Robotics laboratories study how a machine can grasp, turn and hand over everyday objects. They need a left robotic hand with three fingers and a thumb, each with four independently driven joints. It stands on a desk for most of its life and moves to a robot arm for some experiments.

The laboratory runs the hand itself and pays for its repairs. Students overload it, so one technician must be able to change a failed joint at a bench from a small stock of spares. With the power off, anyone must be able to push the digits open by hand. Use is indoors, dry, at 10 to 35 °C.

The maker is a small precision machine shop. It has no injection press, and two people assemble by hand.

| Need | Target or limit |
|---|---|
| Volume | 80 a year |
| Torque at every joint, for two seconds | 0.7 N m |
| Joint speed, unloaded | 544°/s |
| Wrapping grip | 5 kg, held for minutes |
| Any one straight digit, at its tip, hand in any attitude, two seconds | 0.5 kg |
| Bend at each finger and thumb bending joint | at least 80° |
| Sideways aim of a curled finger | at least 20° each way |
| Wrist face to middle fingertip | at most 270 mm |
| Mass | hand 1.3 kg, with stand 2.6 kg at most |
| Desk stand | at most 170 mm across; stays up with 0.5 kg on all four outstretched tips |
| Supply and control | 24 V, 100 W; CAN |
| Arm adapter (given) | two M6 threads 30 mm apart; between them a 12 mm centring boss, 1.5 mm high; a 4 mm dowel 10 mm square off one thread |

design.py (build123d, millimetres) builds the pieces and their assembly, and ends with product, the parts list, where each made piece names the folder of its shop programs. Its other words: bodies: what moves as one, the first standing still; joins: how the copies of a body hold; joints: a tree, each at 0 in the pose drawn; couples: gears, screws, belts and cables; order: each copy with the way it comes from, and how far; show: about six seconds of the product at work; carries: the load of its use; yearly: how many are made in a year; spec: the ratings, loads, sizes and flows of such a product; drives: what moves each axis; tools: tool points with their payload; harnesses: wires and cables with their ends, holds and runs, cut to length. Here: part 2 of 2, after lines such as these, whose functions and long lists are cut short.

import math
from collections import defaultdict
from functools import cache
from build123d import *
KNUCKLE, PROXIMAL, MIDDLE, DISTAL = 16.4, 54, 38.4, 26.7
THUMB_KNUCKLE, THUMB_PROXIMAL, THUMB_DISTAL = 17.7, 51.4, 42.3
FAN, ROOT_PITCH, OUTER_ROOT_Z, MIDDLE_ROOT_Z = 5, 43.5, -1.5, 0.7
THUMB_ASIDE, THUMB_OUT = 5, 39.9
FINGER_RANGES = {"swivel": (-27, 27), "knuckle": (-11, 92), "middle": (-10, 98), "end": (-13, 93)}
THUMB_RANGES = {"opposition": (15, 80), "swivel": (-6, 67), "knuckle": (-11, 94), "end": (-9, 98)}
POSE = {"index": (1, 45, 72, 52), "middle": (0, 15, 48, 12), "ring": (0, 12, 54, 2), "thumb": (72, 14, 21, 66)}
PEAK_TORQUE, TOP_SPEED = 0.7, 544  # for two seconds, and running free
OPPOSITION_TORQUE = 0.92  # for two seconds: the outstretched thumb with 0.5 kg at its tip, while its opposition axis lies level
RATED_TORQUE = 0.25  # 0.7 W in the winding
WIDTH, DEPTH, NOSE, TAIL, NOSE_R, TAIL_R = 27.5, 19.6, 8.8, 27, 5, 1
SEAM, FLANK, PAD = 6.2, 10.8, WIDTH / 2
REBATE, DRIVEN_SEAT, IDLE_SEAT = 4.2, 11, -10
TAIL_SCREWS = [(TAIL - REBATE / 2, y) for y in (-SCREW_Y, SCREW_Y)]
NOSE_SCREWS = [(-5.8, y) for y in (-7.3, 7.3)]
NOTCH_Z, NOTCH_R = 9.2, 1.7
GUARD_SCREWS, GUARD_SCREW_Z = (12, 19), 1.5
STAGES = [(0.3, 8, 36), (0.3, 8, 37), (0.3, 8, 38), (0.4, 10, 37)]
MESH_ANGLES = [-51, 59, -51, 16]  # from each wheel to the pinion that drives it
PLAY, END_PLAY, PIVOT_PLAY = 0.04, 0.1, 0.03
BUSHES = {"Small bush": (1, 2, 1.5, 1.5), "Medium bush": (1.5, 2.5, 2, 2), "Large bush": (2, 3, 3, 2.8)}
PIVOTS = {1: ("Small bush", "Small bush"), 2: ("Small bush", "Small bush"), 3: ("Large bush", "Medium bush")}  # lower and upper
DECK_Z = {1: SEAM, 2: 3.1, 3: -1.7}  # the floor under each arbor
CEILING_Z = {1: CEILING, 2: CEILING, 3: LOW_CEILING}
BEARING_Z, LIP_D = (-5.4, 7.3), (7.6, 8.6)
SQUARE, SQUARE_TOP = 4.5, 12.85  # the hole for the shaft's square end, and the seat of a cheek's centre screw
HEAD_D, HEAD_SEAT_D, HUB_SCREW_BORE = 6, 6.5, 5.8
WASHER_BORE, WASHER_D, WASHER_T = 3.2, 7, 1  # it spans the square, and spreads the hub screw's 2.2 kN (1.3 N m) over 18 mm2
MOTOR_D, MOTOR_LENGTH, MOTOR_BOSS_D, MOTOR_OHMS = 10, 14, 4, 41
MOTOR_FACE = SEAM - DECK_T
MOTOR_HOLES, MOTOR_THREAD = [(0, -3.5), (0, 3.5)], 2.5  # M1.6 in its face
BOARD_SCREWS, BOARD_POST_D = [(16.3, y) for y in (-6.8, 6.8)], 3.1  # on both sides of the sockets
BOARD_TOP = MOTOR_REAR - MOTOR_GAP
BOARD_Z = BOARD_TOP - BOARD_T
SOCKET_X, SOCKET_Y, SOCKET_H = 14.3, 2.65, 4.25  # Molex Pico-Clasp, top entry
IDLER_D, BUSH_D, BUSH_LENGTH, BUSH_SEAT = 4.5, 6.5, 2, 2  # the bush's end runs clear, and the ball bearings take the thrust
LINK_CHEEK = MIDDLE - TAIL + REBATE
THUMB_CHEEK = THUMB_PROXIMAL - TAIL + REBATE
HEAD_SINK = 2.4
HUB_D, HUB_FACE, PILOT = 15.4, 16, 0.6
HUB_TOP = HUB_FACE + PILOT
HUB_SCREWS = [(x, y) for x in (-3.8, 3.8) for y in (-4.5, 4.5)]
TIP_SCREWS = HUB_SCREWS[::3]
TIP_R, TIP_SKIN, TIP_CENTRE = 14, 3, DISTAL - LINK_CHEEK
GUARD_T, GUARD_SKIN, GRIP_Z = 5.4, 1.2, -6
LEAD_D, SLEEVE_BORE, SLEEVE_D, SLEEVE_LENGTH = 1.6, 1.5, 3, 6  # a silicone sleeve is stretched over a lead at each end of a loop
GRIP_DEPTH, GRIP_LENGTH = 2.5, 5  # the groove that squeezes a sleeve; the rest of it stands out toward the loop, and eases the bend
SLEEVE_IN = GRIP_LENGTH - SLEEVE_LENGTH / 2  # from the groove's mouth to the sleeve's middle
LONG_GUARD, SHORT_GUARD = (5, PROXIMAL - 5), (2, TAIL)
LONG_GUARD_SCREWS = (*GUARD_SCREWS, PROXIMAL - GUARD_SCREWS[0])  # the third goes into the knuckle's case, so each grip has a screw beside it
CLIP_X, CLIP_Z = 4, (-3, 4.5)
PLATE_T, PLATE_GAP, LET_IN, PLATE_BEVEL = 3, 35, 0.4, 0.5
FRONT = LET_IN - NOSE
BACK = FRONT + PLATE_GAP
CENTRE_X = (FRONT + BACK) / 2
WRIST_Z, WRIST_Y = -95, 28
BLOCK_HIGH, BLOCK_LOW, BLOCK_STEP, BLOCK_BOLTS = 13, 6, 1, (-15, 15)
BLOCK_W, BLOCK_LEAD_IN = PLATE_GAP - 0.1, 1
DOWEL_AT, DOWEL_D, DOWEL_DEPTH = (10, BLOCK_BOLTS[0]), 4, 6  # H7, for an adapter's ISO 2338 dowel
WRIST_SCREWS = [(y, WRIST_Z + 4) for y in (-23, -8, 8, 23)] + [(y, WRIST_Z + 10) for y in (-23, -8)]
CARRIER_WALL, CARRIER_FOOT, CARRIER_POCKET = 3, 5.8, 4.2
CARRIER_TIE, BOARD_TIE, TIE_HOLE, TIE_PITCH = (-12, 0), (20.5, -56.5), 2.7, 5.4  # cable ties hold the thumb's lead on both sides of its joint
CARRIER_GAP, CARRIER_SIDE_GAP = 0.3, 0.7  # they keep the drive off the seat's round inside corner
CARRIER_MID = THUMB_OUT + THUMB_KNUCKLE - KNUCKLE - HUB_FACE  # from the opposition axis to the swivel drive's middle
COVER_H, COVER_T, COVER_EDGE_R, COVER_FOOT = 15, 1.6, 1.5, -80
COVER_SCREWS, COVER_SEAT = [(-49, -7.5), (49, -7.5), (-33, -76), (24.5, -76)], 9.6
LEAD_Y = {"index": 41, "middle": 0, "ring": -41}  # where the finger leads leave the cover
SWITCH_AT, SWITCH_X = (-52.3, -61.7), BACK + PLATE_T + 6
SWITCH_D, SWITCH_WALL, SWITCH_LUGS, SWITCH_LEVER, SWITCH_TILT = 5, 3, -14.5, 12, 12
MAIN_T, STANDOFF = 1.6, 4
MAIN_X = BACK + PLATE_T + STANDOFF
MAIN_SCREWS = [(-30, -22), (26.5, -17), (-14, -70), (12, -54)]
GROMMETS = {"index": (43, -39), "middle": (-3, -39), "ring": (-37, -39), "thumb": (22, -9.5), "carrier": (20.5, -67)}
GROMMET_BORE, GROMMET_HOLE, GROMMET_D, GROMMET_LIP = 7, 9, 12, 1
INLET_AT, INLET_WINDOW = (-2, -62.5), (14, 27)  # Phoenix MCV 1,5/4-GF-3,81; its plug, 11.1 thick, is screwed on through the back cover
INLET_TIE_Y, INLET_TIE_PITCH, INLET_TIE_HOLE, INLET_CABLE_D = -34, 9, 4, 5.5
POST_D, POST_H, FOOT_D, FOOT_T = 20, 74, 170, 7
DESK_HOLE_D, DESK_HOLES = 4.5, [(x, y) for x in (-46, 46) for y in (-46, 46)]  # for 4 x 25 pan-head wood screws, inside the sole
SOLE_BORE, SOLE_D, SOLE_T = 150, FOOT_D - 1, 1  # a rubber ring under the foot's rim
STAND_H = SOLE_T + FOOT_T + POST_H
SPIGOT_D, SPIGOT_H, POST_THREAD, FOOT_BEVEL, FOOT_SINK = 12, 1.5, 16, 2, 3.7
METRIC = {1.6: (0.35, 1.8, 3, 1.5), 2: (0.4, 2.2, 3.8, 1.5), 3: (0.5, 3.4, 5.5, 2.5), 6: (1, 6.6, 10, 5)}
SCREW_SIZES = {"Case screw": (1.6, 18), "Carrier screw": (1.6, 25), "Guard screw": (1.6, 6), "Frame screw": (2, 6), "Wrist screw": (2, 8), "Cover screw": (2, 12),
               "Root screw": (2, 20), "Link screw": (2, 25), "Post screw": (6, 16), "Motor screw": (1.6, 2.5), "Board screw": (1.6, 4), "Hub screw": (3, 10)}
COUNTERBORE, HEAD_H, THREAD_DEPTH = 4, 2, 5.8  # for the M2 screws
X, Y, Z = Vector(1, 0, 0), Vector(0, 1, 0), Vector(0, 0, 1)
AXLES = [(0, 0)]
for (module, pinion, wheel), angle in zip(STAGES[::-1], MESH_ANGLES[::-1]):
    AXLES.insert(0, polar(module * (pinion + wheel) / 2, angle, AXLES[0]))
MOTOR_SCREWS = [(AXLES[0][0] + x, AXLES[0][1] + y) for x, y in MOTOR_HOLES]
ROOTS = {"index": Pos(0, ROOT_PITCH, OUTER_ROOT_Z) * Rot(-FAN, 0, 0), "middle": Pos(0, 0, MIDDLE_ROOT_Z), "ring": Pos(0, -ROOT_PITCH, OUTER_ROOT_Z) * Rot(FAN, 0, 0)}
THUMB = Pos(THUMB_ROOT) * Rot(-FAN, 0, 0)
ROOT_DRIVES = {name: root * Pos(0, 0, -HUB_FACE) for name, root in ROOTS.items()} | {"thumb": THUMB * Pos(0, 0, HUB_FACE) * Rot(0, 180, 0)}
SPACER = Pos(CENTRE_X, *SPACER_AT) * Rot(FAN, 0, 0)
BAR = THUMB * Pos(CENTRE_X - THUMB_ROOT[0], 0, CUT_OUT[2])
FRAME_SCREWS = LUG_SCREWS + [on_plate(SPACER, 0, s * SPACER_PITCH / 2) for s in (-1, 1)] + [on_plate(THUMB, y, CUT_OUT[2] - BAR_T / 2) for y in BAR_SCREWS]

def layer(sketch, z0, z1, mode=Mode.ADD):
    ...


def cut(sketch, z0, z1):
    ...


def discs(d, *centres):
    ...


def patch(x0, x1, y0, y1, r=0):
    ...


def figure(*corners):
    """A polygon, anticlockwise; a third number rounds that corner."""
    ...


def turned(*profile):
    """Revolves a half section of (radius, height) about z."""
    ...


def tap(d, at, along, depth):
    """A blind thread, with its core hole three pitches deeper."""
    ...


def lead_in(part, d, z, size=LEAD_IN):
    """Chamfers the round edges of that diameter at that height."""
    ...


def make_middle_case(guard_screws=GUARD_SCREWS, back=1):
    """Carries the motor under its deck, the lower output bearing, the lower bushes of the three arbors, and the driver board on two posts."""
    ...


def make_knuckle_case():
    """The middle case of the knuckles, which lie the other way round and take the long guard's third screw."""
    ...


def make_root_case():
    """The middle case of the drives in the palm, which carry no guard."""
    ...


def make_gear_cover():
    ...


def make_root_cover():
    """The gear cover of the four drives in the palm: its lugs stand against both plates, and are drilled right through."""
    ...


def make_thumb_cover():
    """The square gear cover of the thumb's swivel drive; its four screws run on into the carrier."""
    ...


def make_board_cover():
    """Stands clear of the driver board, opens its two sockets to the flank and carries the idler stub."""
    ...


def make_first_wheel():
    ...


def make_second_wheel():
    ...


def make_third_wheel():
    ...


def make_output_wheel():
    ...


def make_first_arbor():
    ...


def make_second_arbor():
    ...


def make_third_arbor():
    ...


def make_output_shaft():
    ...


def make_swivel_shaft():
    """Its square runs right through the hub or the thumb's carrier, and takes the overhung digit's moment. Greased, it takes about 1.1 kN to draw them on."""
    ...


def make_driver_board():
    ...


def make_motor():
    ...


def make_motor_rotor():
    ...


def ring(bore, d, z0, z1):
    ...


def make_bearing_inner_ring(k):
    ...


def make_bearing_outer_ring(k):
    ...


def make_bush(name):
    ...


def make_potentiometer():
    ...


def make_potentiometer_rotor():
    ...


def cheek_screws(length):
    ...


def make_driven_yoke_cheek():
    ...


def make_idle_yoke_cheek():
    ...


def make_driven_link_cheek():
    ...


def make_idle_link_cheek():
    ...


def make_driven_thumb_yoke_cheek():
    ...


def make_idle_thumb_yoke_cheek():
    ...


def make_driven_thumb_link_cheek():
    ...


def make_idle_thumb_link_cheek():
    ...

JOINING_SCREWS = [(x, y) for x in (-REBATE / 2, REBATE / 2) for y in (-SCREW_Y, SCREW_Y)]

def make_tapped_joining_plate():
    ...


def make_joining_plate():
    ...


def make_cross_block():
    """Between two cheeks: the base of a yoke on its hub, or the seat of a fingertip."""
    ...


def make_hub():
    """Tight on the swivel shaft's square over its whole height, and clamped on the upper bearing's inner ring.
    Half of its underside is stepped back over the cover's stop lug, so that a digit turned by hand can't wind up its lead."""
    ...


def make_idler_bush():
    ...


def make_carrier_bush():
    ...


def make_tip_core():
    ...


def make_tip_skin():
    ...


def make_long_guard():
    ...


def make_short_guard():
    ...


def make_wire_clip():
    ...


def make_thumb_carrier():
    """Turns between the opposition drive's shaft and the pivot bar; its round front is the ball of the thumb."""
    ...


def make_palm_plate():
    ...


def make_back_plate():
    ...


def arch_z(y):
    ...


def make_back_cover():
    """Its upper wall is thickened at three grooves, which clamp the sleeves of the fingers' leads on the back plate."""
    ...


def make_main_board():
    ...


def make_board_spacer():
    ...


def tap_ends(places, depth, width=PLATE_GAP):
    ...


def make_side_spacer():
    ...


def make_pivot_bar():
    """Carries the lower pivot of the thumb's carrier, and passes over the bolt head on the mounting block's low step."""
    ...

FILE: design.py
def make_mounting_block():
    """The wrist. Two ISO 4762 M6 bolts, 30 apart, go down through it into an arm's adapter before the hand is lowered on to it.
    The recess centres it and a dowel clocks it; the middle hole takes the stand's screw."""
    with BuildPart() as p:
        layer(patch(-BLOCK_W / 2, BLOCK_W / 2, -WRIST_Y, WRIST_Y), 0, BLOCK_LOW)
        layer(patch(-BLOCK_W / 2, BLOCK_W / 2, -WRIST_Y, BLOCK_STEP), BLOCK_LOW, BLOCK_HIGH)
        chamfer(p.edges().filter_by(Axis.Y).group_by(Axis.Z)[-1], BLOCK_LEAD_IN)
        cut(discs(METRIC[6][1], (0, 0), *[(0, y) for y in BLOCK_BOLTS]), 0, BLOCK_HIGH)
        cut(discs(DOWEL_D, DOWEL_AT), 0, DOWEL_DEPTH)
        cut(discs(DOWEL_D - 0.2, DOWEL_AT), 0, DOWEL_DEPTH + 1.2)
        cut(discs(METRIC[6][2] + 0.5), BLOCK_LOW - 1.5, BLOCK_HIGH)
        cut(discs(SPIGOT_D), 0, SPIGOT_H + 0.2)
        tap_ends([(y, z - WRIST_Z) for y, z in WRIST_SCREWS], 7.8, BLOCK_W)
    return p.part


def make_post():
    with BuildPart() as p:
        layer(discs(POST_D), 0, POST_H)
        layer(discs(SPIGOT_D - PLAY), -SPIGOT_H, POST_H + SPIGOT_H)
        for z, way in ((-SPIGOT_H, 1), (POST_H + SPIGOT_H, -1)):
            lead_in(p, SPIGOT_D - PLAY, z)
            tap(6, (0, 0, z), Z * way, POST_THREAD)
    return p.part


def make_foot():
    """Of steel, so that the hand stands with the rated load on all four outstretched tips. Four screws into the desk hold it against a pull."""
    with BuildPart() as p:
        layer(discs(FOOT_D), 0, FOOT_T)
        lead_in(p, FOOT_D, FOOT_T, FOOT_BEVEL)
        cut(discs(SPIGOT_D), FOOT_T - SPIGOT_H - 0.2, FOOT_T)
        cut(discs(METRIC[6][1]), 0, FOOT_T)
        cut(discs(DESK_HOLE_D, *DESK_HOLES), 0, FOOT_T)
        lead_in(p, METRIC[6][1], 0, FOOT_SINK)  # ISO 10642 M6, 0.3 under the face
    return p.part


def make_sole():
    return ring(SOLE_BORE, SOLE_D, 0, SOLE_T)


# ---------------------------------------------------------------- standard parts
def hexagon(flats):
    with BuildSketch() as s:
        RegularPolygon(flats / 2, 6, major_radius=False)
    return s.sketch


def make_screw(d, length, head=None, height=None):
    head, height, end = (head or METRIC[d][2]) / 2, height or d, 0.6 * METRIC[d][0]
    with BuildPart() as p:
        turned((0, -length), (d / 2 - end, -length), (d / 2, end - length), (d / 2, 0), (head, 0), (head, 0.9 * height), (head - 0.08 * height, height), (0, height))
        cut(hexagon(METRIC[d][3] if height == d else 2), height - 0.55 * d, height)
    return p.part


def make_hub_washer():
    return ring(WASHER_BORE, WASHER_D, 0, WASHER_T)


def make_foot_screw():
    with BuildPart() as p:
        turned((0, -20), (2.4, -20), (3, -19.4), (3, -3.7), (6.7, 0), (0, 0))
        cut(hexagon(4), -2.6, 0)
    return p.part


def make_power_switch():
    with BuildPart() as p:
        layer(patch(-4, 4, -2.5, 2.5), SWITCH_LUGS + 3, -SWITCH_WALL)
        for x in (-2.5, 0, 2.5):
            layer(patch(x - 0.3, x + 0.3, -0.8, 0.8), SWITCH_LUGS, SWITCH_LUGS + 3)
        layer(discs(SWITCH_D), -SWITCH_WALL, 2.6)
        lever = figure((0, 0), (1.1, 0), (1.4, SWITCH_LEVER, 1.2), (0, SWITCH_LEVER))
        revolve(Rot(0, SWITCH_TILT, 0) * (Plane.XZ * lever), Axis((0, 0, 0), Z.rotate(Axis.Y, SWITCH_TILT)))
    return p.part


def make_grommet():
    bore, hole, rim, top = GROMMET_BORE / 2, GROMMET_HOLE / 2, GROMMET_D / 2, PLATE_T + GROMMET_LIP
    with BuildPart() as p:
        turned((bore, -GROMMET_LIP, 0.8), (rim, -GROMMET_LIP, 0.8), (rim, 0), (hole, 0), (hole, PLATE_T), (rim, PLATE_T), (rim, top, 0.8), (bore, top, 0.8))
    return p.part


def make_lead_sleeve():
    return ring(SLEEVE_BORE, SLEEVE_D, -SLEEVE_LENGTH / 2, SLEEVE_LENGTH / 2)


def make_switch_nut():
    with BuildPart() as p:
        layer(hexagon(7), 0, 1.5)
        cut(discs(SWITCH_D), 0, 1.5)
    return p.part


# ---------------------------------------------------------------- where each copy lies, what it moves with, and how it is fitted
PLACES, BODIES = defaultdict(list), defaultdict(list, palm=[])
JOINS, JOINTS, COUPLES, DRIVES, TOOLS, HARNESSES = [], [], [], [], [], []
FRAMES, BOARDS, SHAFTS = {}, {}, {}
HAND = Pos(-CENTRE_X, 0, STAND_H - WRIST_Z)


def point(frame, *xyz):
    return [round(v, 4) for v in (frame * Pos(*xyz)).position]


def way(frame, direction):
    return [round(v, 6) for v in (frame * Pos(direction)).position - frame.position]


def facing(x_dir, z_dir, origin=(0, 0, 0)):
    return Plane(origin, x_dir, z_dir).location


def place(piece, body, frame):
    PLACES[piece].append(frame)
    BODIES[body].append(f"{piece}-{len(PLACES[piece])}")
    return BODIES[body][-1]


def put(copies, frame=None, direction=Z, travel=30):
    step = {"put": [copies] if isinstance(copies, str) else copies}
    return step if frame is None else step | {"from": way(frame, direction), "travel": travel}


def group(name, steps, *coming):
    return [{"group": name, "steps": steps}, put("@" + name, *coming)]


def screws(piece, body, frame, places, z, side=1):
    """Screws along the frame's z, their heads at that height on that side."""
    return put([place(piece, body, frame * Pos(x, y, z) * Rot(90 - 90 * side, 0, 0)) for x, y in places], frame, Z * side, SCREW_SIZES[piece][1] + 3)


def hinge(digit, k, parent, frame, axis):
    """The digit's k-th joint; gives its name, which is also its link's, and the link's frame."""
    kind, (low, high) = list((THUMB_RANGES if digit == "thumb" else FINGER_RANGES).items())[k]
    name, angle = f"{digit} {kind}", POSE[digit][k]
    JOINTS.append({"name": name, "type": "hinge", "on": parent, "moves": name, "at": point(frame, 0, 0, 0), "axis": way(frame, axis), "range": [low - angle, high - angle]})
    FRAMES[name] = frame * Rot(*(axis * angle))
    return name, FRAMES[name]


def drive(name, body, frame, output, shaft_frame, case="Middle case", cover="Gear cover", motor="Motor", peak=PEAK_TORQUE):
    """One drive: its case on that body, its shaft on the output body. Gives the steps that build it."""
    # The potentiometer's track is open toward the tail, so a root's shaft goes into its square half a turn round.
    along = (frame.inverse() * shaft_frame * Pos(-X if cover == "Root cover" else X)).position
    angles = {4: math.degrees(math.atan2(along.Y, along.X))}
    for k in (3, 2, 1, 0):
        _, pinion, teeth = STAGES[k]
        angles[k] = MESH_ANGLES[k] + 180 + 180 / pinion - (angles[k + 1] - MESH_ANGLES[k]) * teeth / pinion
    axles = [frame * Pos(*AXLES[k]) * Rot(0, 0, angles[k] % 360) for k in range(5)]
    names = [f"{name} {part}" for part in ("rotor", "gear 1", "gear 2", "gear 3")]
    turning = [*names, output]
    last = "Output shaft" if cover == "Gear cover" else "Swivel shaft"
    shafts = [place(*row) for row in zip((f"{motor} rotor", "First arbor", "Second arbor", "Third arbor", last), turning, axles)]
    wheels = [place(*row) for row in zip(("First wheel", "Second wheel", "Third wheel", "Output wheel"), turning[1:], axles[1:])]
    axis = Vector(next(j["axis"] for j in JOINTS if j["name"] == name)) * (1 if output == name else -1)
    for k in (3, 2, 1, 0):
        JOINTS.append({"name": names[k], "type": "hinge", "on": body, "moves": names[k], "at": point(axles[k], 0, 0, SEAM), "axis": list(axis)})
        COUPLES.append({"follows": names[k], "drive": [*names, name][k + 1], "ratio": -STAGES[k][2] / STAGES[k][1], "between": [shafts[k], wheels[k]]})

    middle, top, bottom = (place(piece, body, frame) for piece in (case, cover, "Board cover"))
    bearings = [[place(f"{kind} {part} ring", on, frame * Pos(0, 0, z)) for part, on in (("outer", body), ("inner", output))] for kind, z in zip(("Bearing", "Upper bearing"), BEARING_Z)]
    lower = [place(bush, body, frame * Pos(*AXLES[k], DECK_Z[k] - BUSHES[bush][2])) for k, (bush, _) in PIVOTS.items()]
    upper = [place(bush, body, frame * Pos(*AXLES[k], CEILING_Z[k])) for k, (_, bush) in PIVOTS.items()]
    motor = place(motor, body, frame * Pos(*AXLES[0]))
    board = place("Driver board", body, frame * Pos(0, 0, BOARD_Z))
    pot = [place("Potentiometer", body, frame * Pos(0, 0, BOARD_TOP)), place("Potentiometer rotor", output, axles[4] * Pos(0, 0, BOARD_TOP))]
    JOINS.extend([[w, s, "press"] for w, s in zip(wheels, shafts[1:])] + [[b[0], seat, "press"] for b, seat in zip(bearings, (middle, top))])
    JOINS.extend([b[1], shafts[4], "press"] for b in bearings)
    JOINS.extend([bush, seat, "press"] for bushes, seat in ((lower, middle), (upper, top)) for bush in bushes)
    JOINS.extend([[pot[1], shafts[4], "press"], [pot[0], board, "solder"], [motor, board, "solder"]])
    DRIVES.append({"joint": name, "by": [motor, shafts[0]], "rated": RATED_TORQUE, "peak": peak, "speed": TOP_SPEED, "brake": False})
    BOARDS[name], SHAFTS[name] = board, shafts[4]

    steps = [put(middle), put(bearings[0], frame), put(lower, frame), put([motor, shafts[0]], frame, -Z), screws("Motor screw", body, frame, MOTOR_SCREWS, SEAM)]
    for k in (3, 2, 1, 0):
        steps += group(f"{name} wheel {k + 1}", [put(shafts[k + 1]), put(wheels[k], frame)], frame)
    steps += group(f"{name} gear cover", [put(top), put(bearings[1], frame, -Z), put(upper, frame, -Z)], frame)
    # The potentiometer centres the board on the shaft; the board is then screwed down, and the motor's pins are soldered last.
    steps += group(f"{name} board", [put(board), put(pot, frame)], frame, -Z) + [screws("Board screw", body, frame, BOARD_SCREWS, BOARD_Z, -1), put(bottom, frame, -Z)]
    if cover != "Thumb cover":
        steps.append(screws("Case screw", body, frame, NOSE_SCREWS, -NOTCH_Z, -1))
    if cover == "Root cover":
        steps.append(screws("Root screw", body, frame, TAIL_SCREWS, IDLE_SEAT, -1))
    return steps


def on_shaft(joint, copy, body, frame):
    """The steps that draw a cheek on to the square of that joint's shaft."""
    JOINS.append([copy, SHAFTS[joint], "press"])
    return [put(copy, frame), put(place("Centre screw", body, frame * Pos(0, 0, SQUARE_TOP)), frame, Z, 50)]


def on_swivel(joint, copy, frame):
    """The same for a hub or the carrier, whose screw brings its washer with it."""
    JOINS.append([copy, SHAFTS[joint], "press"])
    seat = frame * Pos(0, 0, HUB_TOP)
    screw = [put(place("Hub screw", joint, seat * Pos(0, 0, WASHER_T))), put(place("Hub washer", joint, seat), frame, -Z)]
    return [put(copy, frame), *group(f"{joint} screw", screw, frame, Z, 50)]


def link_screws(body, frame, places):
    return screws("Link screw", body, frame, places, HEAD_SINK - PAD, -1)


def cheeks(joint, kind, length, body, frame):
    """A pair of cheeks on a shaft's frame: the steps for the driven one, and those for the idle one."""
    driven, idle = place(f"Driven {kind} cheek", body, frame), place(f"Idle {kind} cheek", body, frame)
    bush = place("Idler bush", body, frame * Pos(0, 0, -DRIVEN_SEAT - BUSH_SEAT))
    JOINS.append([bush, idle, "press"])
    return (on_shaft(joint, driven, body, frame),
            [*group(f"{body} cheek", [put(idle), put(bush, frame)], frame, -Z), link_screws(body, frame, cheek_screws(length))])


def joining_plates(body, frame):
    return [put(place("Tapped joining plate", body, frame), frame), put(place("Joining plate", body, frame), frame, -Z), link_screws(body, frame, JOINING_SCREWS)]


def yoke_base(body, frame):
    """The hub and cross block on a swivel's shaft; the frame's y points to the driven cheek."""
    shaft = frame * Pos(0, 0, -HUB_FACE)
    steps = on_swivel(body, place("Hub", body, shaft), shaft)
    return steps + [put(place("Cross block", body, frame), frame), screws("Frame screw", body, frame, HUB_SCREWS, REBATE - HEAD_H)]


def fingertip(body, frame):
    """The tip on its seat; the frame's y points to the driven cheek."""
    seat = frame * Rot(0, 180, 0)
    core, skin = place("Tip core", body, frame), place("Tip skin", body, frame)
    JOINS.append([skin, core, "overmould"])
    TOOLS.append({"on": skin, "at": point(frame, 0, 0, TIP_CENTRE), "payload_kg": 0.5})
    # The skin is moulded on its core before assembly
    return [put(core), put(skin, frame), put(place("Cross block", body, seat), seat), screws("Frame screw", body, seat, TIP_SCREWS, REBATE - HEAD_H)]


def wire_guard(piece, body, frame, places=GUARD_SCREWS):
    """A guard on the back of the drive in that frame: its copy and its steps."""
    back = frame * facing(X, Y, (0, DEPTH / 2, 0))
    copy = place(piece, body, back)
    return copy, [put(copy, back), screws("Guard screw", body, back, [(x, -GUARD_SCREW_Z) for x in places], GUARD_T - HEAD_H)]


# Rails. 24 V, 100 W comes in at J1 of the main board, through a 6.3 A fuse and the transistor that the power switch works, so the switch cuts all drives.
# The transistor starts softly: it charges the rail's capacitors in 2 ms, with about 11 A.
# 3.3 V: a 2 A converter on the main board, an 80 mA regulator on each driver board. There are no brakes or fans.
# Each digit has a one-wire serial bus and two leads: one to its root drive (0.75 A fuse), one chained through its other three (1.5 A fuse).
# Each motor, its potentiometer and its thermistor are soldered to a driver board. The 24 V motor takes 0.13 A at rated torque and 0.37 A at peak.
# The bridge, at 100 kHz, trips at 0.51 A, and without the controller folds back to 0.19 A after two seconds at peak.
# The thumb's opposition motor, wound for 18 V, takes 0.18 A at rated torque and 0.65 A at peak. A solder link on its driver board
# limits it to 0.7 A, folds back to 0.25 A after two seconds and caps its speed at 33500 rpm.
DRIVE_AMPS, LIMIT_AMPS, OPPOSITION_AMPS = 0.25, 0.4, 0.7
PLUG = {"amps": 2, "mm2": 0.09}  # Molex Pico-Clasp, latched: AWG28 to 32, and 2 A a contact on AWG28
WIRE = "AWG28 {} PTFE flex"  # 0.78 across; the contacts take 0.8
ROOT_SOCKET = {"index": "J3", "middle": "J4", "ring": "J5", "thumb": "J6"}
CHAIN_SOCKET = {"index": "J7", "middle": "J8", "ring": "J9", "thumb": "J10"}
PLUG_Z = BOARD_Z - SOCKET_H - 2.5
WIRE_Y = DEPTH / 2 + GRIP_DEPTH / 2
SWITCH_SOCKET = (-25, -46)


def main_socket(ref):
    return {"board": "Main board-1", "ref": ref, **PLUG, "keyed": "all eight have the same pin order, and each lies at its own digit"}


def socket(joint, side):
    return {"board": BOARDS[joint], "ref": "J1" if side > 0 else "J2", **PLUG, "keyed": "both sockets of a drive carry the same bus"}


def sleeve(body, frame, clamped_by):
    """A lead's sleeve along that frame's z, and the hold that it gives once it is clamped."""
    return {"by": place("Lead sleeve", body, frame), "at": point(frame, 0, 0, 0), "along": way(frame, Z), "after": clamped_by}


def grip(copy, body, frame, end, inward):
    return sleeve(body, frame * facing(Y, X, (end + inward * SLEEVE_IN, WIRE_Y, GRIP_Z)), copy)


def lay(frame, *holds):
    """The step that lays these holds' sleeves on the back of a drive."""
    return put([hold["by"] for hold in holds], frame, Y)


def round_flank(frame, x=SOCKET_X, y=SOCKET_Y, toward=0):
    """From a drive's plug round the edge of its flank, in under the guard."""
    return [point(frame, x + toward / 2, (y + WIRE_Y) / 2, PLUG_Z - 1.5), point(frame, x + toward, WIRE_Y + 1, -PAD)]


def grommet(name):
    return point(HAND, BACK + PLATE_T / 2, *GROMMETS[name])


def lead(name, after, drives, start, end, run, **holds):
    amps = round(drives * LIMIT_AMPS, 2)
    rail, bus = (f"+24V_{start['ref']}>+24V", f"BUS_{name.split()[0]}>BUS") if start["board"] == "Main board-1" else ("+24V", "BUS")
    wires = [["GND", "a.1", "b.1", WIRE.format("black"), amps], [rail, "a.2", "b.2", WIRE.format("yellow"), amps], [bus, "a.3", "b.3", WIRE.format("blue"), 0.01]]
    HARNESSES.append({"name": name, "after": after, "ends": {"a": start, "b": end}, "holds": holds, "runs": [["a", *run, "b"]], "wires": wires})


def finger(digit, notch):
    b1, f1 = hinge(digit, 0, "palm", HAND * ROOTS[digit], Z)
    b2, f2 = hinge(digit, 1, b1, f1 * Pos(0, 0, KNUCKLE), -Y)
    b3, f3 = hinge(digit, 2, b2, f2 * Pos(0, 0, PROXIMAL), -Y)
    b4, f4 = hinge(digit, 3, b3, f3 * Pos(0, 0, MIDDLE), -Y)
    outward, inward, turn = facing(Z, -Y), facing(-Z, -Y), Rot(0, 0, 180)
    d1, d2, d3, d4 = HAND * ROOT_DRIVES[digit], f2 * outward, f2 * Pos(0, 0, PROXIMAL) * inward, f3 * Pos(0, 0, MIDDLE) * inward
    s2, s3, s4 = f1 * Pos(0, 0, KNUCKLE) * inward, f3 * outward, f4 * outward

    root = drive(b1, "palm", d1, b1, f1, case="Root case", cover="Root cover") + yoke_base(b1, f1 * turn)
    steps = group(f"{b2} drive", drive(b2, b2, d2, b1, s2, case="Knuckle case"))
    steps += group(f"{b3} drive", drive(b3, b2, d3, b3, s3), d2, X) + joining_plates(b2, d2 * Pos(TAIL, 0, 0))
    driven, idle = cheeks(b3, "link", LINK_CHEEK, b3, s3)
    steps += driven + group(f"{b4} drive", drive(b4, b3, d4, b4, s4), d4, -Z) + idle
    driven, idle = cheeks(b4, "link", LINK_CHEEK, b4, s4)
    steps += driven + group(f"{digit} tip", fingertip(b4, f4 * Pos(0, 0, LINK_CHEEK) * turn), f4) + idle
    driven, idle = cheeks(b2, "yoke", KNUCKLE, b1, s2)
    steps += driven + group(f"{b1} drive", root, f1, -Z) + idle
    (long, long_steps), (short, short_steps) = wire_guard("Long guard", b2, d3, LONG_GUARD_SCREWS), wire_guard("Short guard", b3, d4)
    knuckle, first, second = grip(long, b2, d3, LONG_GUARD[1], -1), grip(long, b2, d3, LONG_GUARD[0], 1), grip(short, b3, d4, TAIL, -1)
    steps += [lay(d3, knuckle, first), lay(d4, second)]

    lead(f"{digit} root lead", "Main board-1", 1, main_socket(ROOT_SOCKET[digit]), socket(b1, -1 if digit == "middle" else 1), [34, grommet(digit)])
    lead(f"{digit} knuckle lead", second["by"], 3, main_socket(CHAIN_SOCKET[digit]) | {"after": "Main board-1"}, socket(b2, -1),
         [11.5 if digit == "middle" else 9.5, "notch", 65, point(HAND * ROOTS[digit], 34, 0, 16), point(HAND * ROOTS[digit], 26, 0, 24), point(HAND * ROOTS[digit], 16, 0, 16), "grip", 23.5,
          *round_flank(d3, PROXIMAL - SOCKET_X)[::-1]], notch=notch, grip=knuckle)
    lead(f"{digit} jumper", long, 2, socket(b2, 1), socket(b3, -1), [31, point(d3, TAIL, -SOCKET_Y, PLUG_Z - 4)])
    lead(f"{digit} link lead", second["by"], 1, socket(b3, 1), socket(b4, 1), [23.5, *round_flank(d3), "first", 45, point(f3, 17, -GRIP_Z, -2), "second", 27, *round_flank(d4)[::-1]],
         first=first, second=second)
    return group(digit, steps + long_steps + short_steps, HAND, -X, 60)


def thumb():
    b1, f1 = hinge("thumb", 0, "palm", HAND * THUMB, Z)
    b2, f2 = hinge("thumb", 1, b1, f1 * facing(-Z, Y, (-THUMB_ASIDE, THUMB_OUT, -TAIL)), -Z)
    b3, f3 = hinge("thumb", 2, b2, f2 * Pos(0, 0, THUMB_KNUCKLE), -Y)
    b4, f4 = hinge("thumb", 3, b3, f3 * Pos(0, 0, THUMB_PROXIMAL), -Y)
    outward, inward = facing(Z, Y), facing(-Z, Y)
    d1, d2, d3, d4 = HAND * ROOT_DRIVES["thumb"], f1 * facing(Z, Y, (-THUMB_ASIDE, CARRIER_MID, -TAIL)), f3 * outward, f4 * outward
    s1, s3, s4 = f1 * Pos(0, 0, HUB_FACE) * Rot(0, 180, 0), f2 * Pos(0, 0, THUMB_KNUCKLE) * inward, f3 * Pos(0, 0, THUMB_PROXIMAL) * inward

    carrier = place("Thumb carrier", b1, f1)
    bush = place("Carrier bush", b1, f1 * Pos(0, 0, BUSH_SEAT - CARRIER_GAP - TAIL - NOSE) * Rot(180, 0, 0))
    JOINS.append([bush, carrier, "press"])
    root = drive(b1, "palm", d1, b1, s1, case="Root case", cover="Root cover", motor="Opposition motor", peak=OPPOSITION_TORQUE)
    root += on_swivel(b1, carrier, s1) + [put(bush, s1)]
    root += group(f"{b2} drive", drive(b2, b1, d2, b2, f2, cover="Thumb cover"), d2)
    root += [screws("Link screw", b1, d2, TAIL_SCREWS, FLANK), screws("Carrier screw", b1, d2, NOSE_SCREWS, NOTCH_Z)]
    root += yoke_base(b2, f2 * Pos(0, 0, THUMB_KNUCKLE - KNUCKLE))

    steps = group(f"{b4} drive", drive(b4, b4, d4, b3, s4))
    steps += group("thumb tip", fingertip(b4, f4 * Pos(0, 0, THUMB_DISTAL - TIP_CENTRE)), f4) + joining_plates(b4, d4 * Pos(TAIL, 0, 0))
    driven, idle = cheeks(b4, "thumb link", THUMB_CHEEK, b3, s4)
    steps += driven + group(f"{b3} drive", drive(b3, b3, d3, b2, s3), d3, -Z) + idle
    driven, idle = cheeks(b3, "thumb yoke", KNUCKLE, b2, s3)
    steps += driven + group("thumb root", root, f2, -Z) + idle
    (clip, clip_steps), (first, first_steps), (last, last_steps) = wire_guard("Wire clip", b1, d2), wire_guard("Short guard", b3, d3), wire_guard("Short guard", b4, d4)

    closed = next(copy for copy in BODIES[b1] if copy.startswith("Board cover"))  # the swivel drive is plugged before it goes on the carrier
    held = sleeve(b1, d2 * Pos(CLIP_X, WIRE_Y, CLIP_Z[1] - SLEEVE_IN), clip)
    knuckle, link, end = grip(first, b3, d3, SHORT_GUARD[0], 1), grip(first, b3, d3, TAIL, -1), grip(last, b4, d4, SHORT_GUARD[0], 1)
    steps += [lay(d2, held), lay(d3, knuckle, link), lay(d4, end)]
    lead("thumb root lead", "Main board-1", OPPOSITION_AMPS / LIMIT_AMPS, main_socket(ROOT_SOCKET["thumb"]), socket(b1, -1) | {"after": clip}, [46, grommet("thumb")])
    lead("thumb carrier lead", "Main board-1", 3, main_socket(CHAIN_SOCKET["thumb"]), socket(b2, -1) | {"after": closed},
         [9, "board", 40, grommet("carrier"), "carrier", 32, point(f1, -19, 0, -22)],
         board={"tie": "Main board-1", "at": point(HAND, MAIN_X + MAIN_T + LEAD_D / 2, *BOARD_TIE), "along": [0, 0, -1]},
         carrier={"tie": carrier, "at": point(f1, *CARRIER_TIE, CARRIER_FOOT - TAIL - NOSE + LEAD_D / 2), "along": way(f1, -X), "after": clip})
    lead("thumb knuckle lead", end["by"], 2, socket(b2, 1) | {"after": closed}, socket(b3, 1),
         [32, *round_flank(d2, toward=-4), "clip", 61, point(f2, 20, -16, 2), "grip", 26, *round_flank(d3, toward=-2)[::-1]],
         clip=held, grip=knuckle)
    lead("thumb link lead", end["by"], 1, socket(b3, -1), socket(b4, 1),
         [32, *round_flank(d3, y=-SOCKET_Y, toward=3), "first", 54, point(f3, 16, GRIP_Z, THUMB_PROXIMAL - 2), "second", 26, *round_flank(d4, toward=-2)[::-1]],
         first=link, second=end)
    bar = HAND * BAR
    return group("thumb", steps + clip_steps + first_steps + last_steps + [put(place("Pivot bar", "palm", bar), bar, -Z)], HAND, -X, 60)


def flat(x):
    return HAND * facing(Y, X, (x, 0, 0))


def plate_screws(piece, places, side):
    return screws(piece, "palm", flat(CENTRE_X), places, side * (PLATE_GAP / 2 + PLATE_T - HEAD_H), side)


def hand():
    back = flat(BACK + PLATE_T)
    grommets = [place("Grommet", "palm", flat(BACK) * Pos(*at)) for at in GROMMETS.values()]
    steps = [put(place("Back plate", "palm", flat(BACK))), put(grommets, back), put(place("Side spacer", "palm", HAND * SPACER), HAND, -X)]
    notches = {digit: sleeve("palm", HAND * Pos(BACK + PLATE_T + GRIP_DEPTH / 2, y, arch_z(y) - SLEEVE_IN), "@cover") for digit, y in LEAD_Y.items()}
    for digit, notch in notches.items():
        steps += finger(digit, notch)
    steps += thumb() + [plate_screws("Frame screw", FRAME_SCREWS, 1), put([notch["by"] for notch in notches.values()], back)]
    steps += [put([place("Board spacer", "palm", back * Pos(*at)) for at in MAIN_SCREWS], back), put(place("Main board", "palm", flat(MAIN_X)), back)]
    steps += [screws("Wrist screw", "palm", back, MAIN_SCREWS, STANDOFF + MAIN_T)]
    steps += [put(place("Palm plate", "palm", flat(FRONT - PLATE_T))) | {"path": [[-2.5, 0, 0], way(THUMB, Y * -130)]}, plate_screws("Frame screw", FRAME_SCREWS, -1)]
    switch = HAND * Pos(SWITCH_X, *SWITCH_AT) * Rot(FAN, 0, 0) * facing(Z, -Y)
    lever = Z.rotate(Axis.Y, SWITCH_TILT) * SWITCH_LEVER
    steps += group("cover", [put(place("Back cover", "palm", back)), put(place("Power switch", "palm", switch)) | {"path": [way(switch, Z * -5.7), way(switch, -lever)]},
                             put(place("Switch nut", "palm", switch)) | {"path": [way(switch, Z * 3), way(switch, lever)]}], back)
    HARNESSES.append({"name": "switch lead", "after": "Palm plate-1", "runs": [["a", 42, point(HAND, SWITCH_X + 3, -20, -62), "b"]],
                      "ends": {"a": {"board": "Main board-1", "ref": "J2"},
                               "b": {"on": "Power switch-1", "by": "solder", "at": point(switch, 1.25, 0, SWITCH_LUGS), "out": way(switch, -Z), "row": way(switch, X), "pitch": 2.5}},
                      "wires": [["ON", "a.1", "b.1", WIRE.format("blue"), 0.01], ["GND", "a.2", "b.2", WIRE.format("black"), 0.01]]})
    # Supply and CAN come in one cable. Its angled plug leads it along the back cover, 32 above the wrist's face, to a tie and off past the heel.
    cable_x = BACK + PLATE_T + COVER_H + INLET_CABLE_D / 2
    HARNESSES.append({"name": "supply lead", "runs": [["a", 27, "tie", 19, "b"]],
                      "ends": {"a": {"board": "Main board-1", "ref": "J1", "exit": [0, -1, 0]},
                               "b": {"by": "open", "at": point(HAND, cable_x, INLET_TIE_Y - 20, INLET_AT[1]), "out": [0, 1, 0]}},
                      "holds": {"tie": {"tie": "Back cover-1", "at": point(HAND, cable_x, INLET_TIE_Y, INLET_AT[1]), "along": [0, -1, 0]}},
                      "cables": [{"kind": "4x0.75 flex cable, two twisted pairs", "d": INLET_CABLE_D, "from": "a", "to": "b",
                                  "cores": [["VIN", "1", "1", "red", 16 * DRIVE_AMPS], ["GND", "2", "2", "black", 16 * DRIVE_AMPS],
                                            ["CANL", "3", "3", "green", 0.05], ["CANH", "4", "4", "white", 0.05]]}]})
    return group("hand", steps + [screws("Cover screw", "palm", back, COVER_SCREWS, COVER_SEAT)], HAND)


def stand():
    wrist, foot = Pos(0, 0, STAND_H), Pos(0, 0, SOLE_T)
    steps = [put(place("Post", "palm", foot * Pos(0, 0, FOOT_T))), put(place("Foot", "palm", foot), wrist, -Z),
             put(place("Foot screw", "palm", foot * Pos(0, 0, 0.3) * Rot(180, 0, 0)), wrist, -Z), put(place("Sole", "palm", Pos()), wrist, -Z)]
    JOINS.append(["Sole-1", "Foot-1", "glue"])
    return group("stand", steps) + [put(place("Mounting block", "palm", wrist), wrist), screws("Post screw", "palm", wrist, [(0, 0)], BLOCK_LOW - 1.5)]


ORDER = stand() + hand() + [plate_screws("Wrist screw", WRIST_SCREWS, side) for side in (1, -1)]

if __name__ == "__main__":
    def copies(piece, shape):
        return [at * shape for at in PLACES[piece]]

    assembly = Compound(children=[
        *copies("Foot", make_foot()),  # Foot
        *copies("Sole", make_sole()),  # Sole
        *copies("Post", make_post()),  # Post
        *copies("Mounting block", make_mounting_block()),  # Mounting block
        *copies("Palm plate", make_palm_plate()),  # Palm plate
        *copies("Back plate", make_back_plate()),  # Back plate
        *copies("Side spacer", make_side_spacer()),  # Side spacer
        *copies("Pivot bar", make_pivot_bar()),  # Pivot bar
        *copies("Back cover", make_back_cover()),  # Back cover
        *copies("Main board", make_main_board()),  # Main board
        *copies("Board spacer", make_board_spacer()),  # Board spacer
        *copies("Thumb carrier", make_thumb_carrier()),  # Thumb carrier
        *copies("Middle case", make_middle_case()),  # Middle case
        *copies("Knuckle case", make_knuckle_case()),  # Knuckle case
        *copies("Root case", make_root_case()),  # Root case
        *copies("Gear cover", make_gear_cover()),  # Gear cover
        *copies("Root cover", make_root_cover()),  # Root cover
        *copies("Thumb cover", make_thumb_cover()),  # Thumb cover
        *copies("Board cover", make_board_cover()),  # Board cover
        *copies("Motor", make_motor()),  # Motor
        *copies("Motor rotor", make_motor_rotor()),  # Motor rotor
        *copies("Opposition motor", make_motor()),  # Opposition motor
        *copies("Opposition motor rotor", make_motor_rotor()),  # Opposition motor rotor

        *copies("First wheel", make_first_wheel()),  # First wheel
        *copies("First arbor", make_first_arbor()),  # First arbor
        *copies("Second wheel", make_second_wheel()),  # Second wheel
        *copies("Second arbor", make_second_arbor()),  # Second arbor
        *copies("Third wheel", make_third_wheel()),  # Third wheel
        *copies("Third arbor", make_third_arbor()),  # Third arbor
        *copies("Output wheel", make_output_wheel()),  # Output wheel
        *copies("Output shaft", make_output_shaft()),  # Output shaft
        *copies("Swivel shaft", make_swivel_shaft()),  # Swivel shaft
        *copies("Bearing outer ring", make_bearing_outer_ring(0)),  # Bearing outer ring
        *copies("Bearing inner ring", make_bearing_inner_ring(0)),  # Bearing inner ring
        *copies("Upper bearing outer ring", make_bearing_outer_ring(1)),  # Upper bearing outer ring
        *copies("Upper bearing inner ring", make_bearing_inner_ring(1)),  # Upper bearing inner ring
        *copies("Small bush", make_bush("Small bush")),  # Small bush
        *copies("Medium bush", make_bush("Medium bush")),  # Medium bush
        *copies("Large bush", make_bush("Large bush")),  # Large bush
        *copies("Driver board", make_driver_board()),  # Driver board
        *copies("Potentiometer", make_potentiometer()),  # Potentiometer
        *copies("Potentiometer rotor", make_potentiometer_rotor()),  # Potentiometer rotor
        *copies("Hub", make_hub()),  # Hub
        *copies("Cross block", make_cross_block()),  # Cross block
        *copies("Driven yoke cheek", make_driven_yoke_cheek()),  # Driven yoke cheek
        *copies("Idle yoke cheek", make_idle_yoke_cheek()),  # Idle yoke cheek
        *copies("Driven link cheek", make_driven_link_cheek()),  # Driven link cheek
        *copies("Idle link cheek", make_idle_link_cheek()),  # Idle link cheek
        *copies("Driven thumb yoke cheek", make_driven_thumb_yoke_cheek()),  # Driven thumb yoke cheek
        *copies("Idle thumb yoke cheek", make_idle_thumb_yoke_cheek()),  # Idle thumb yoke cheek
        *copies("Driven thumb link cheek", make_driven_thumb_link_cheek()),  # Driven thumb link cheek
        *copies("Idle thumb link cheek", make_idle_thumb_link_cheek()),  # Idle thumb link cheek
        *copies("Idler bush", make_idler_bush()),  # Idler bush
        *copies("Carrier bush", make_carrier_bush()),  # Carrier bush
        *copies("Joining plate", make_joining_plate()),  # Joining plate
        *copies("Tapped joining plate", make_tapped_joining_plate()),  # Tapped joining plate
        *copies("Tip core", make_tip_core()),  # Tip core
        *copies("Tip skin", make_tip_skin()),  # Tip skin
        *copies("Long guard", make_long_guard()),  # Long guard
        *copies("Short guard", make_short_guard()),  # Short guard
        *copies("Wire clip", make_wire_clip()),  # Wire clip
        *copies("Lead sleeve", make_lead_sleeve()),  # Lead sleeve
        *copies("Power switch", make_power_switch()),  # Power switch
        *copies("Switch nut", make_switch_nut()),  # Switch nut
        *copies("Grommet", make_grommet()),  # Grommet
        *copies("Foot screw", make_foot_screw()),  # Foot screw
        *copies("Centre screw", make_screw(3, 6, HEAD_D, PAD - SQUARE_TOP)),  # Centre screw
        *copies("Hub screw", make_screw(*SCREW_SIZES["Hub screw"])),  # Hub screw
        *copies("Hub washer", make_hub_washer()),  # Hub washer
        *copies("Motor screw", make_screw(*SCREW_SIZES["Motor screw"])),  # Motor screw
        *copies("Board screw", make_screw(*SCREW_SIZES["Board screw"])),  # Board screw
        *copies("Case screw", make_screw(*SCREW_SIZES["Case screw"])),  # Case screw
        *copies("Carrier screw", make_screw(*SCREW_SIZES["Carrier screw"])),  # Carrier screw
        *copies("Guard screw", make_screw(*SCREW_SIZES["Guard screw"])),  # Guard screw
        *copies("Frame screw", make_screw(*SCREW_SIZES["Frame screw"])),  # Frame screw
        *copies("Wrist screw", make_screw(*SCREW_SIZES["Wrist screw"])),  # Wrist screw
        *copies("Cover screw", make_screw(*SCREW_SIZES["Cover screw"])),  # Cover screw
        *copies("Root screw", make_screw(*SCREW_SIZES["Root screw"])),  # Root screw
        *copies("Link screw", make_screw(*SCREW_SIZES["Link screw"])),  # Link screw
        *copies("Post screw", make_screw(*SCREW_SIZES["Post screw"])),  # Post screw
    ])


def made(material, finish, *names):
    return {name: {"folder": name.lower().replace(" ", "_"), "material": material, "finish": finish} for name in names}


def unit(bought, *parts):
    return {name: {"bought": bought, "material": material, "finish": finish, "grams": grams} for name, material, finish, grams in parts}


def case_of(body):
    return next(copy for copy in BODIES[body] if copy.startswith("Middle case"))


def posture(seconds, **digits):
    ranges = {digit: THUMB_RANGES if digit == "thumb" else FINGER_RANGES for digit in digits}
    return {"move": {f"{digit} {kind}": to - now for digit, angles in digits.items() for kind, to, now in zip(ranges[digit], angles, POSE[digit])}, "seconds": seconds}


BLACK = "black anodised"
MOTOR = f"coreless DC motor 10 x 14, 24 V, {MOTOR_OHMS} ohm, 0.4 mH, 33500 rpm, 4 mNm at 0.59 A stall, with 8-tooth pinion"
OPPOSITION_MOTOR = "coreless DC motor 10 x 14, wound for 18 V, 23 ohm, 0.2 mH, 33500 rpm, 4 mNm at 0.78 A stall, with 8-tooth pinion"
CHEEKS = [f"{side} {kind} cheek" for side in ("Driven", "Idle") for kind in ("yoke", "link", "thumb yoke", "thumb link")]

product = {
    "name": "Allegro Hand, left, on its desk stand",
    "yearly": 80,
    "pieces": {
        **made("aluminium 6061-T6", BLACK, "Palm plate", "Back plate", "Mounting block", "Side spacer", "Pivot bar", "Thumb carrier", "Middle case", "Knuckle case",
               "Root case", "Gear cover", "Root cover", "Thumb cover", "Board cover", "Cross block"),
        **made("aluminium 7075-T6", BLACK, *CHEEKS, "Joining plate", "Tapped joining plate", "Hub"),
        **made("aluminium 6061-T6", "aluminium", "Post"),
        **made("mild steel S235", "zinc steel", "Foot"),
        **made("brass C360", "brass", "First wheel"),
        **made("alloy steel 42CrMo4", "steel", "First arbor", "Second arbor", "Third arbor", "Second wheel", "Third wheel", "Output wheel", "Output shaft", "Swivel shaft"),
        **made("acetal (POM)", "white plastic", "Idler bush", "Carrier bush", "Tip core"),
        **made("silicone", "white plastic", "Tip skin"),
        **made("PA12", "black plastic", "Long guard", "Short guard", "Wire clip"),
        **made("ABS", "black plastic", "Back cover"),
        **made("rubber", "black rubber", "Sole"),
        **made("FR4", "green plastic", "Driver board", "Main board"),
        **{name: {"bought": bought, "material": "steel", "finish": "steel", "grams": 4.8,
                  "threads": [{"male": False, "d": 1.6, "pitch": 0.35, "from": [*at, MOTOR_FACE], "to": [*at, MOTOR_FACE - MOTOR_THREAD]} for at in MOTOR_HOLES]}
           for name, bought in (("Motor", MOTOR), ("Opposition motor", OPPOSITION_MOTOR))},
        **unit(MOTOR, ("Motor rotor", "brass", "brass", 0.2)),
        **unit(OPPOSITION_MOTOR, ("Opposition motor rotor", "brass", "brass", 0.2)),
        **unit("ball bearing MR95ZZ 5x9x3", ("Bearing outer ring", "steel", "steel", 0.4), ("Bearing inner ring", "steel", "steel", 0.2)),
        **unit("ball bearing MR106ZZ 6x10x3", ("Upper bearing outer ring", "steel", "steel", 0.45), ("Upper bearing inner ring", "steel", "steel", 0.25)),
        **{name: {"bought": f"oil-filled sintered bronze bush {bore} x {d} x {length}", "material": "sintered bronze", "finish": "bronze"} for name, (bore, d, length, _) in BUSHES.items()},
        **unit("rotary position potentiometer Murata SV01 10k", ("Potentiometer", "plastic", "black plastic", 0.3), ("Potentiometer rotor", "plastic", "white plastic", 0.05)),
        **{name: {"bought": f"ISO4762 M{d}x{length}", "finish": "blackened steel"} for name, (d, length) in SCREW_SIZES.items()},
        "Centre screw": {"bought": "wafer head socket screw M3x6, head 6 x 0.9, with locking patch", "material": "steel", "finish": "blackened steel", "grams": 0.45,
                         "threads": [{"male": True, "d": 3, "pitch": 0.5, "from": [0, 0, 0], "to": [0, 0, -6]}]},
        "Hub washer": {"bought": f"hardened steel washer {WASHER_BORE} x {WASHER_D} x {WASHER_T}", "material": "steel", "finish": "blackened steel", "grams": 0.24},
        "Lead sleeve": {"bought": f"silicone cable sleeve {SLEEVE_BORE} x {SLEEVE_D} x {SLEEVE_LENGTH}, 60 Shore A", "material": "silicone", "finish": "black rubber", "grams": 0.04},
        "Foot screw": {"bought": "ISO10642 M6x20"},
        "Grommet": {"bought": "open rubber grommet, bore 7, for a 9 hole in a 3 panel", "material": "rubber", "finish": "black rubber", "grams": 0.25},
        "Board spacer": {"bought": "round spacer 4 x 2.2 x 4", "material": "brass", "finish": "brass", "grams": 0.3},
        "Power switch": {"bought": "sub-miniature toggle switch SMTS-102, 30 V 1 A", "material": "steel", "finish": "chrome", "grams": 2,
                         "threads": [{"male": True, "d": SWITCH_D, "pitch": 0.5, "from": [0, 0, -SWITCH_WALL], "to": [0, 0, 2.6]}]},
        "Switch nut": {"bought": "panel nut M5x0.5", "material": "brass", "finish": "chrome", "grams": 0.3,
                       "threads": [{"male": False, "d": SWITCH_D, "pitch": 0.5, "from": [0, 0, 0], "to": [0, 0, 1.5]}]},
    },
    "bodies": BODIES,
    "joins": JOINS,
    "joints": JOINTS,
    "couples": COUPLES,
    "drives": DRIVES,
    "tools": TOOLS,
    "carries": [{"on": ["Palm plate-1", *(case_of(f"{digit} knuckle") for digit in ROOTS)], "newtons": 49},
                *({"on": [tool["on"]], "newtons": 9.8 * tool["payload_kg"]} for tool in TOOLS)],
    "harnesses": HARNESSES,
    "order": ORDER,
    "show": [
        posture(1.2, index=(0, 0, 0, 0), middle=(0, 0, 0, 0), ring=(0, 0, 0, 0), thumb=(18, 0, 0, 0)),
        posture(1, index=(-22, 45, 20, 15), middle=(0, 45, 20, 15), ring=(22, 45, 20, 15), thumb=(45, 10, 10, 20)),
        posture(1, index=(-15, 35, 35, 30), middle=(-14, 50, 60, 45), ring=(0, 20, 30, 30), thumb=(78, 30, 22, 55)),
        posture(1.3, index=(0, 70, 85, 60), middle=(0, 75, 85, 60), ring=(0, 75, 85, 60), thumb=(72, 60, 25, 70)),
        posture(1.5, **POSE),
    ],
    "spec": {"grams": 2380, "volts": 24, "watts": 100,
             "loads": [{"joint": row["joint"], "newton_metres": row["peak"]} for row in DRIVES if row["joint"].startswith(("middle", "thumb"))]},
}
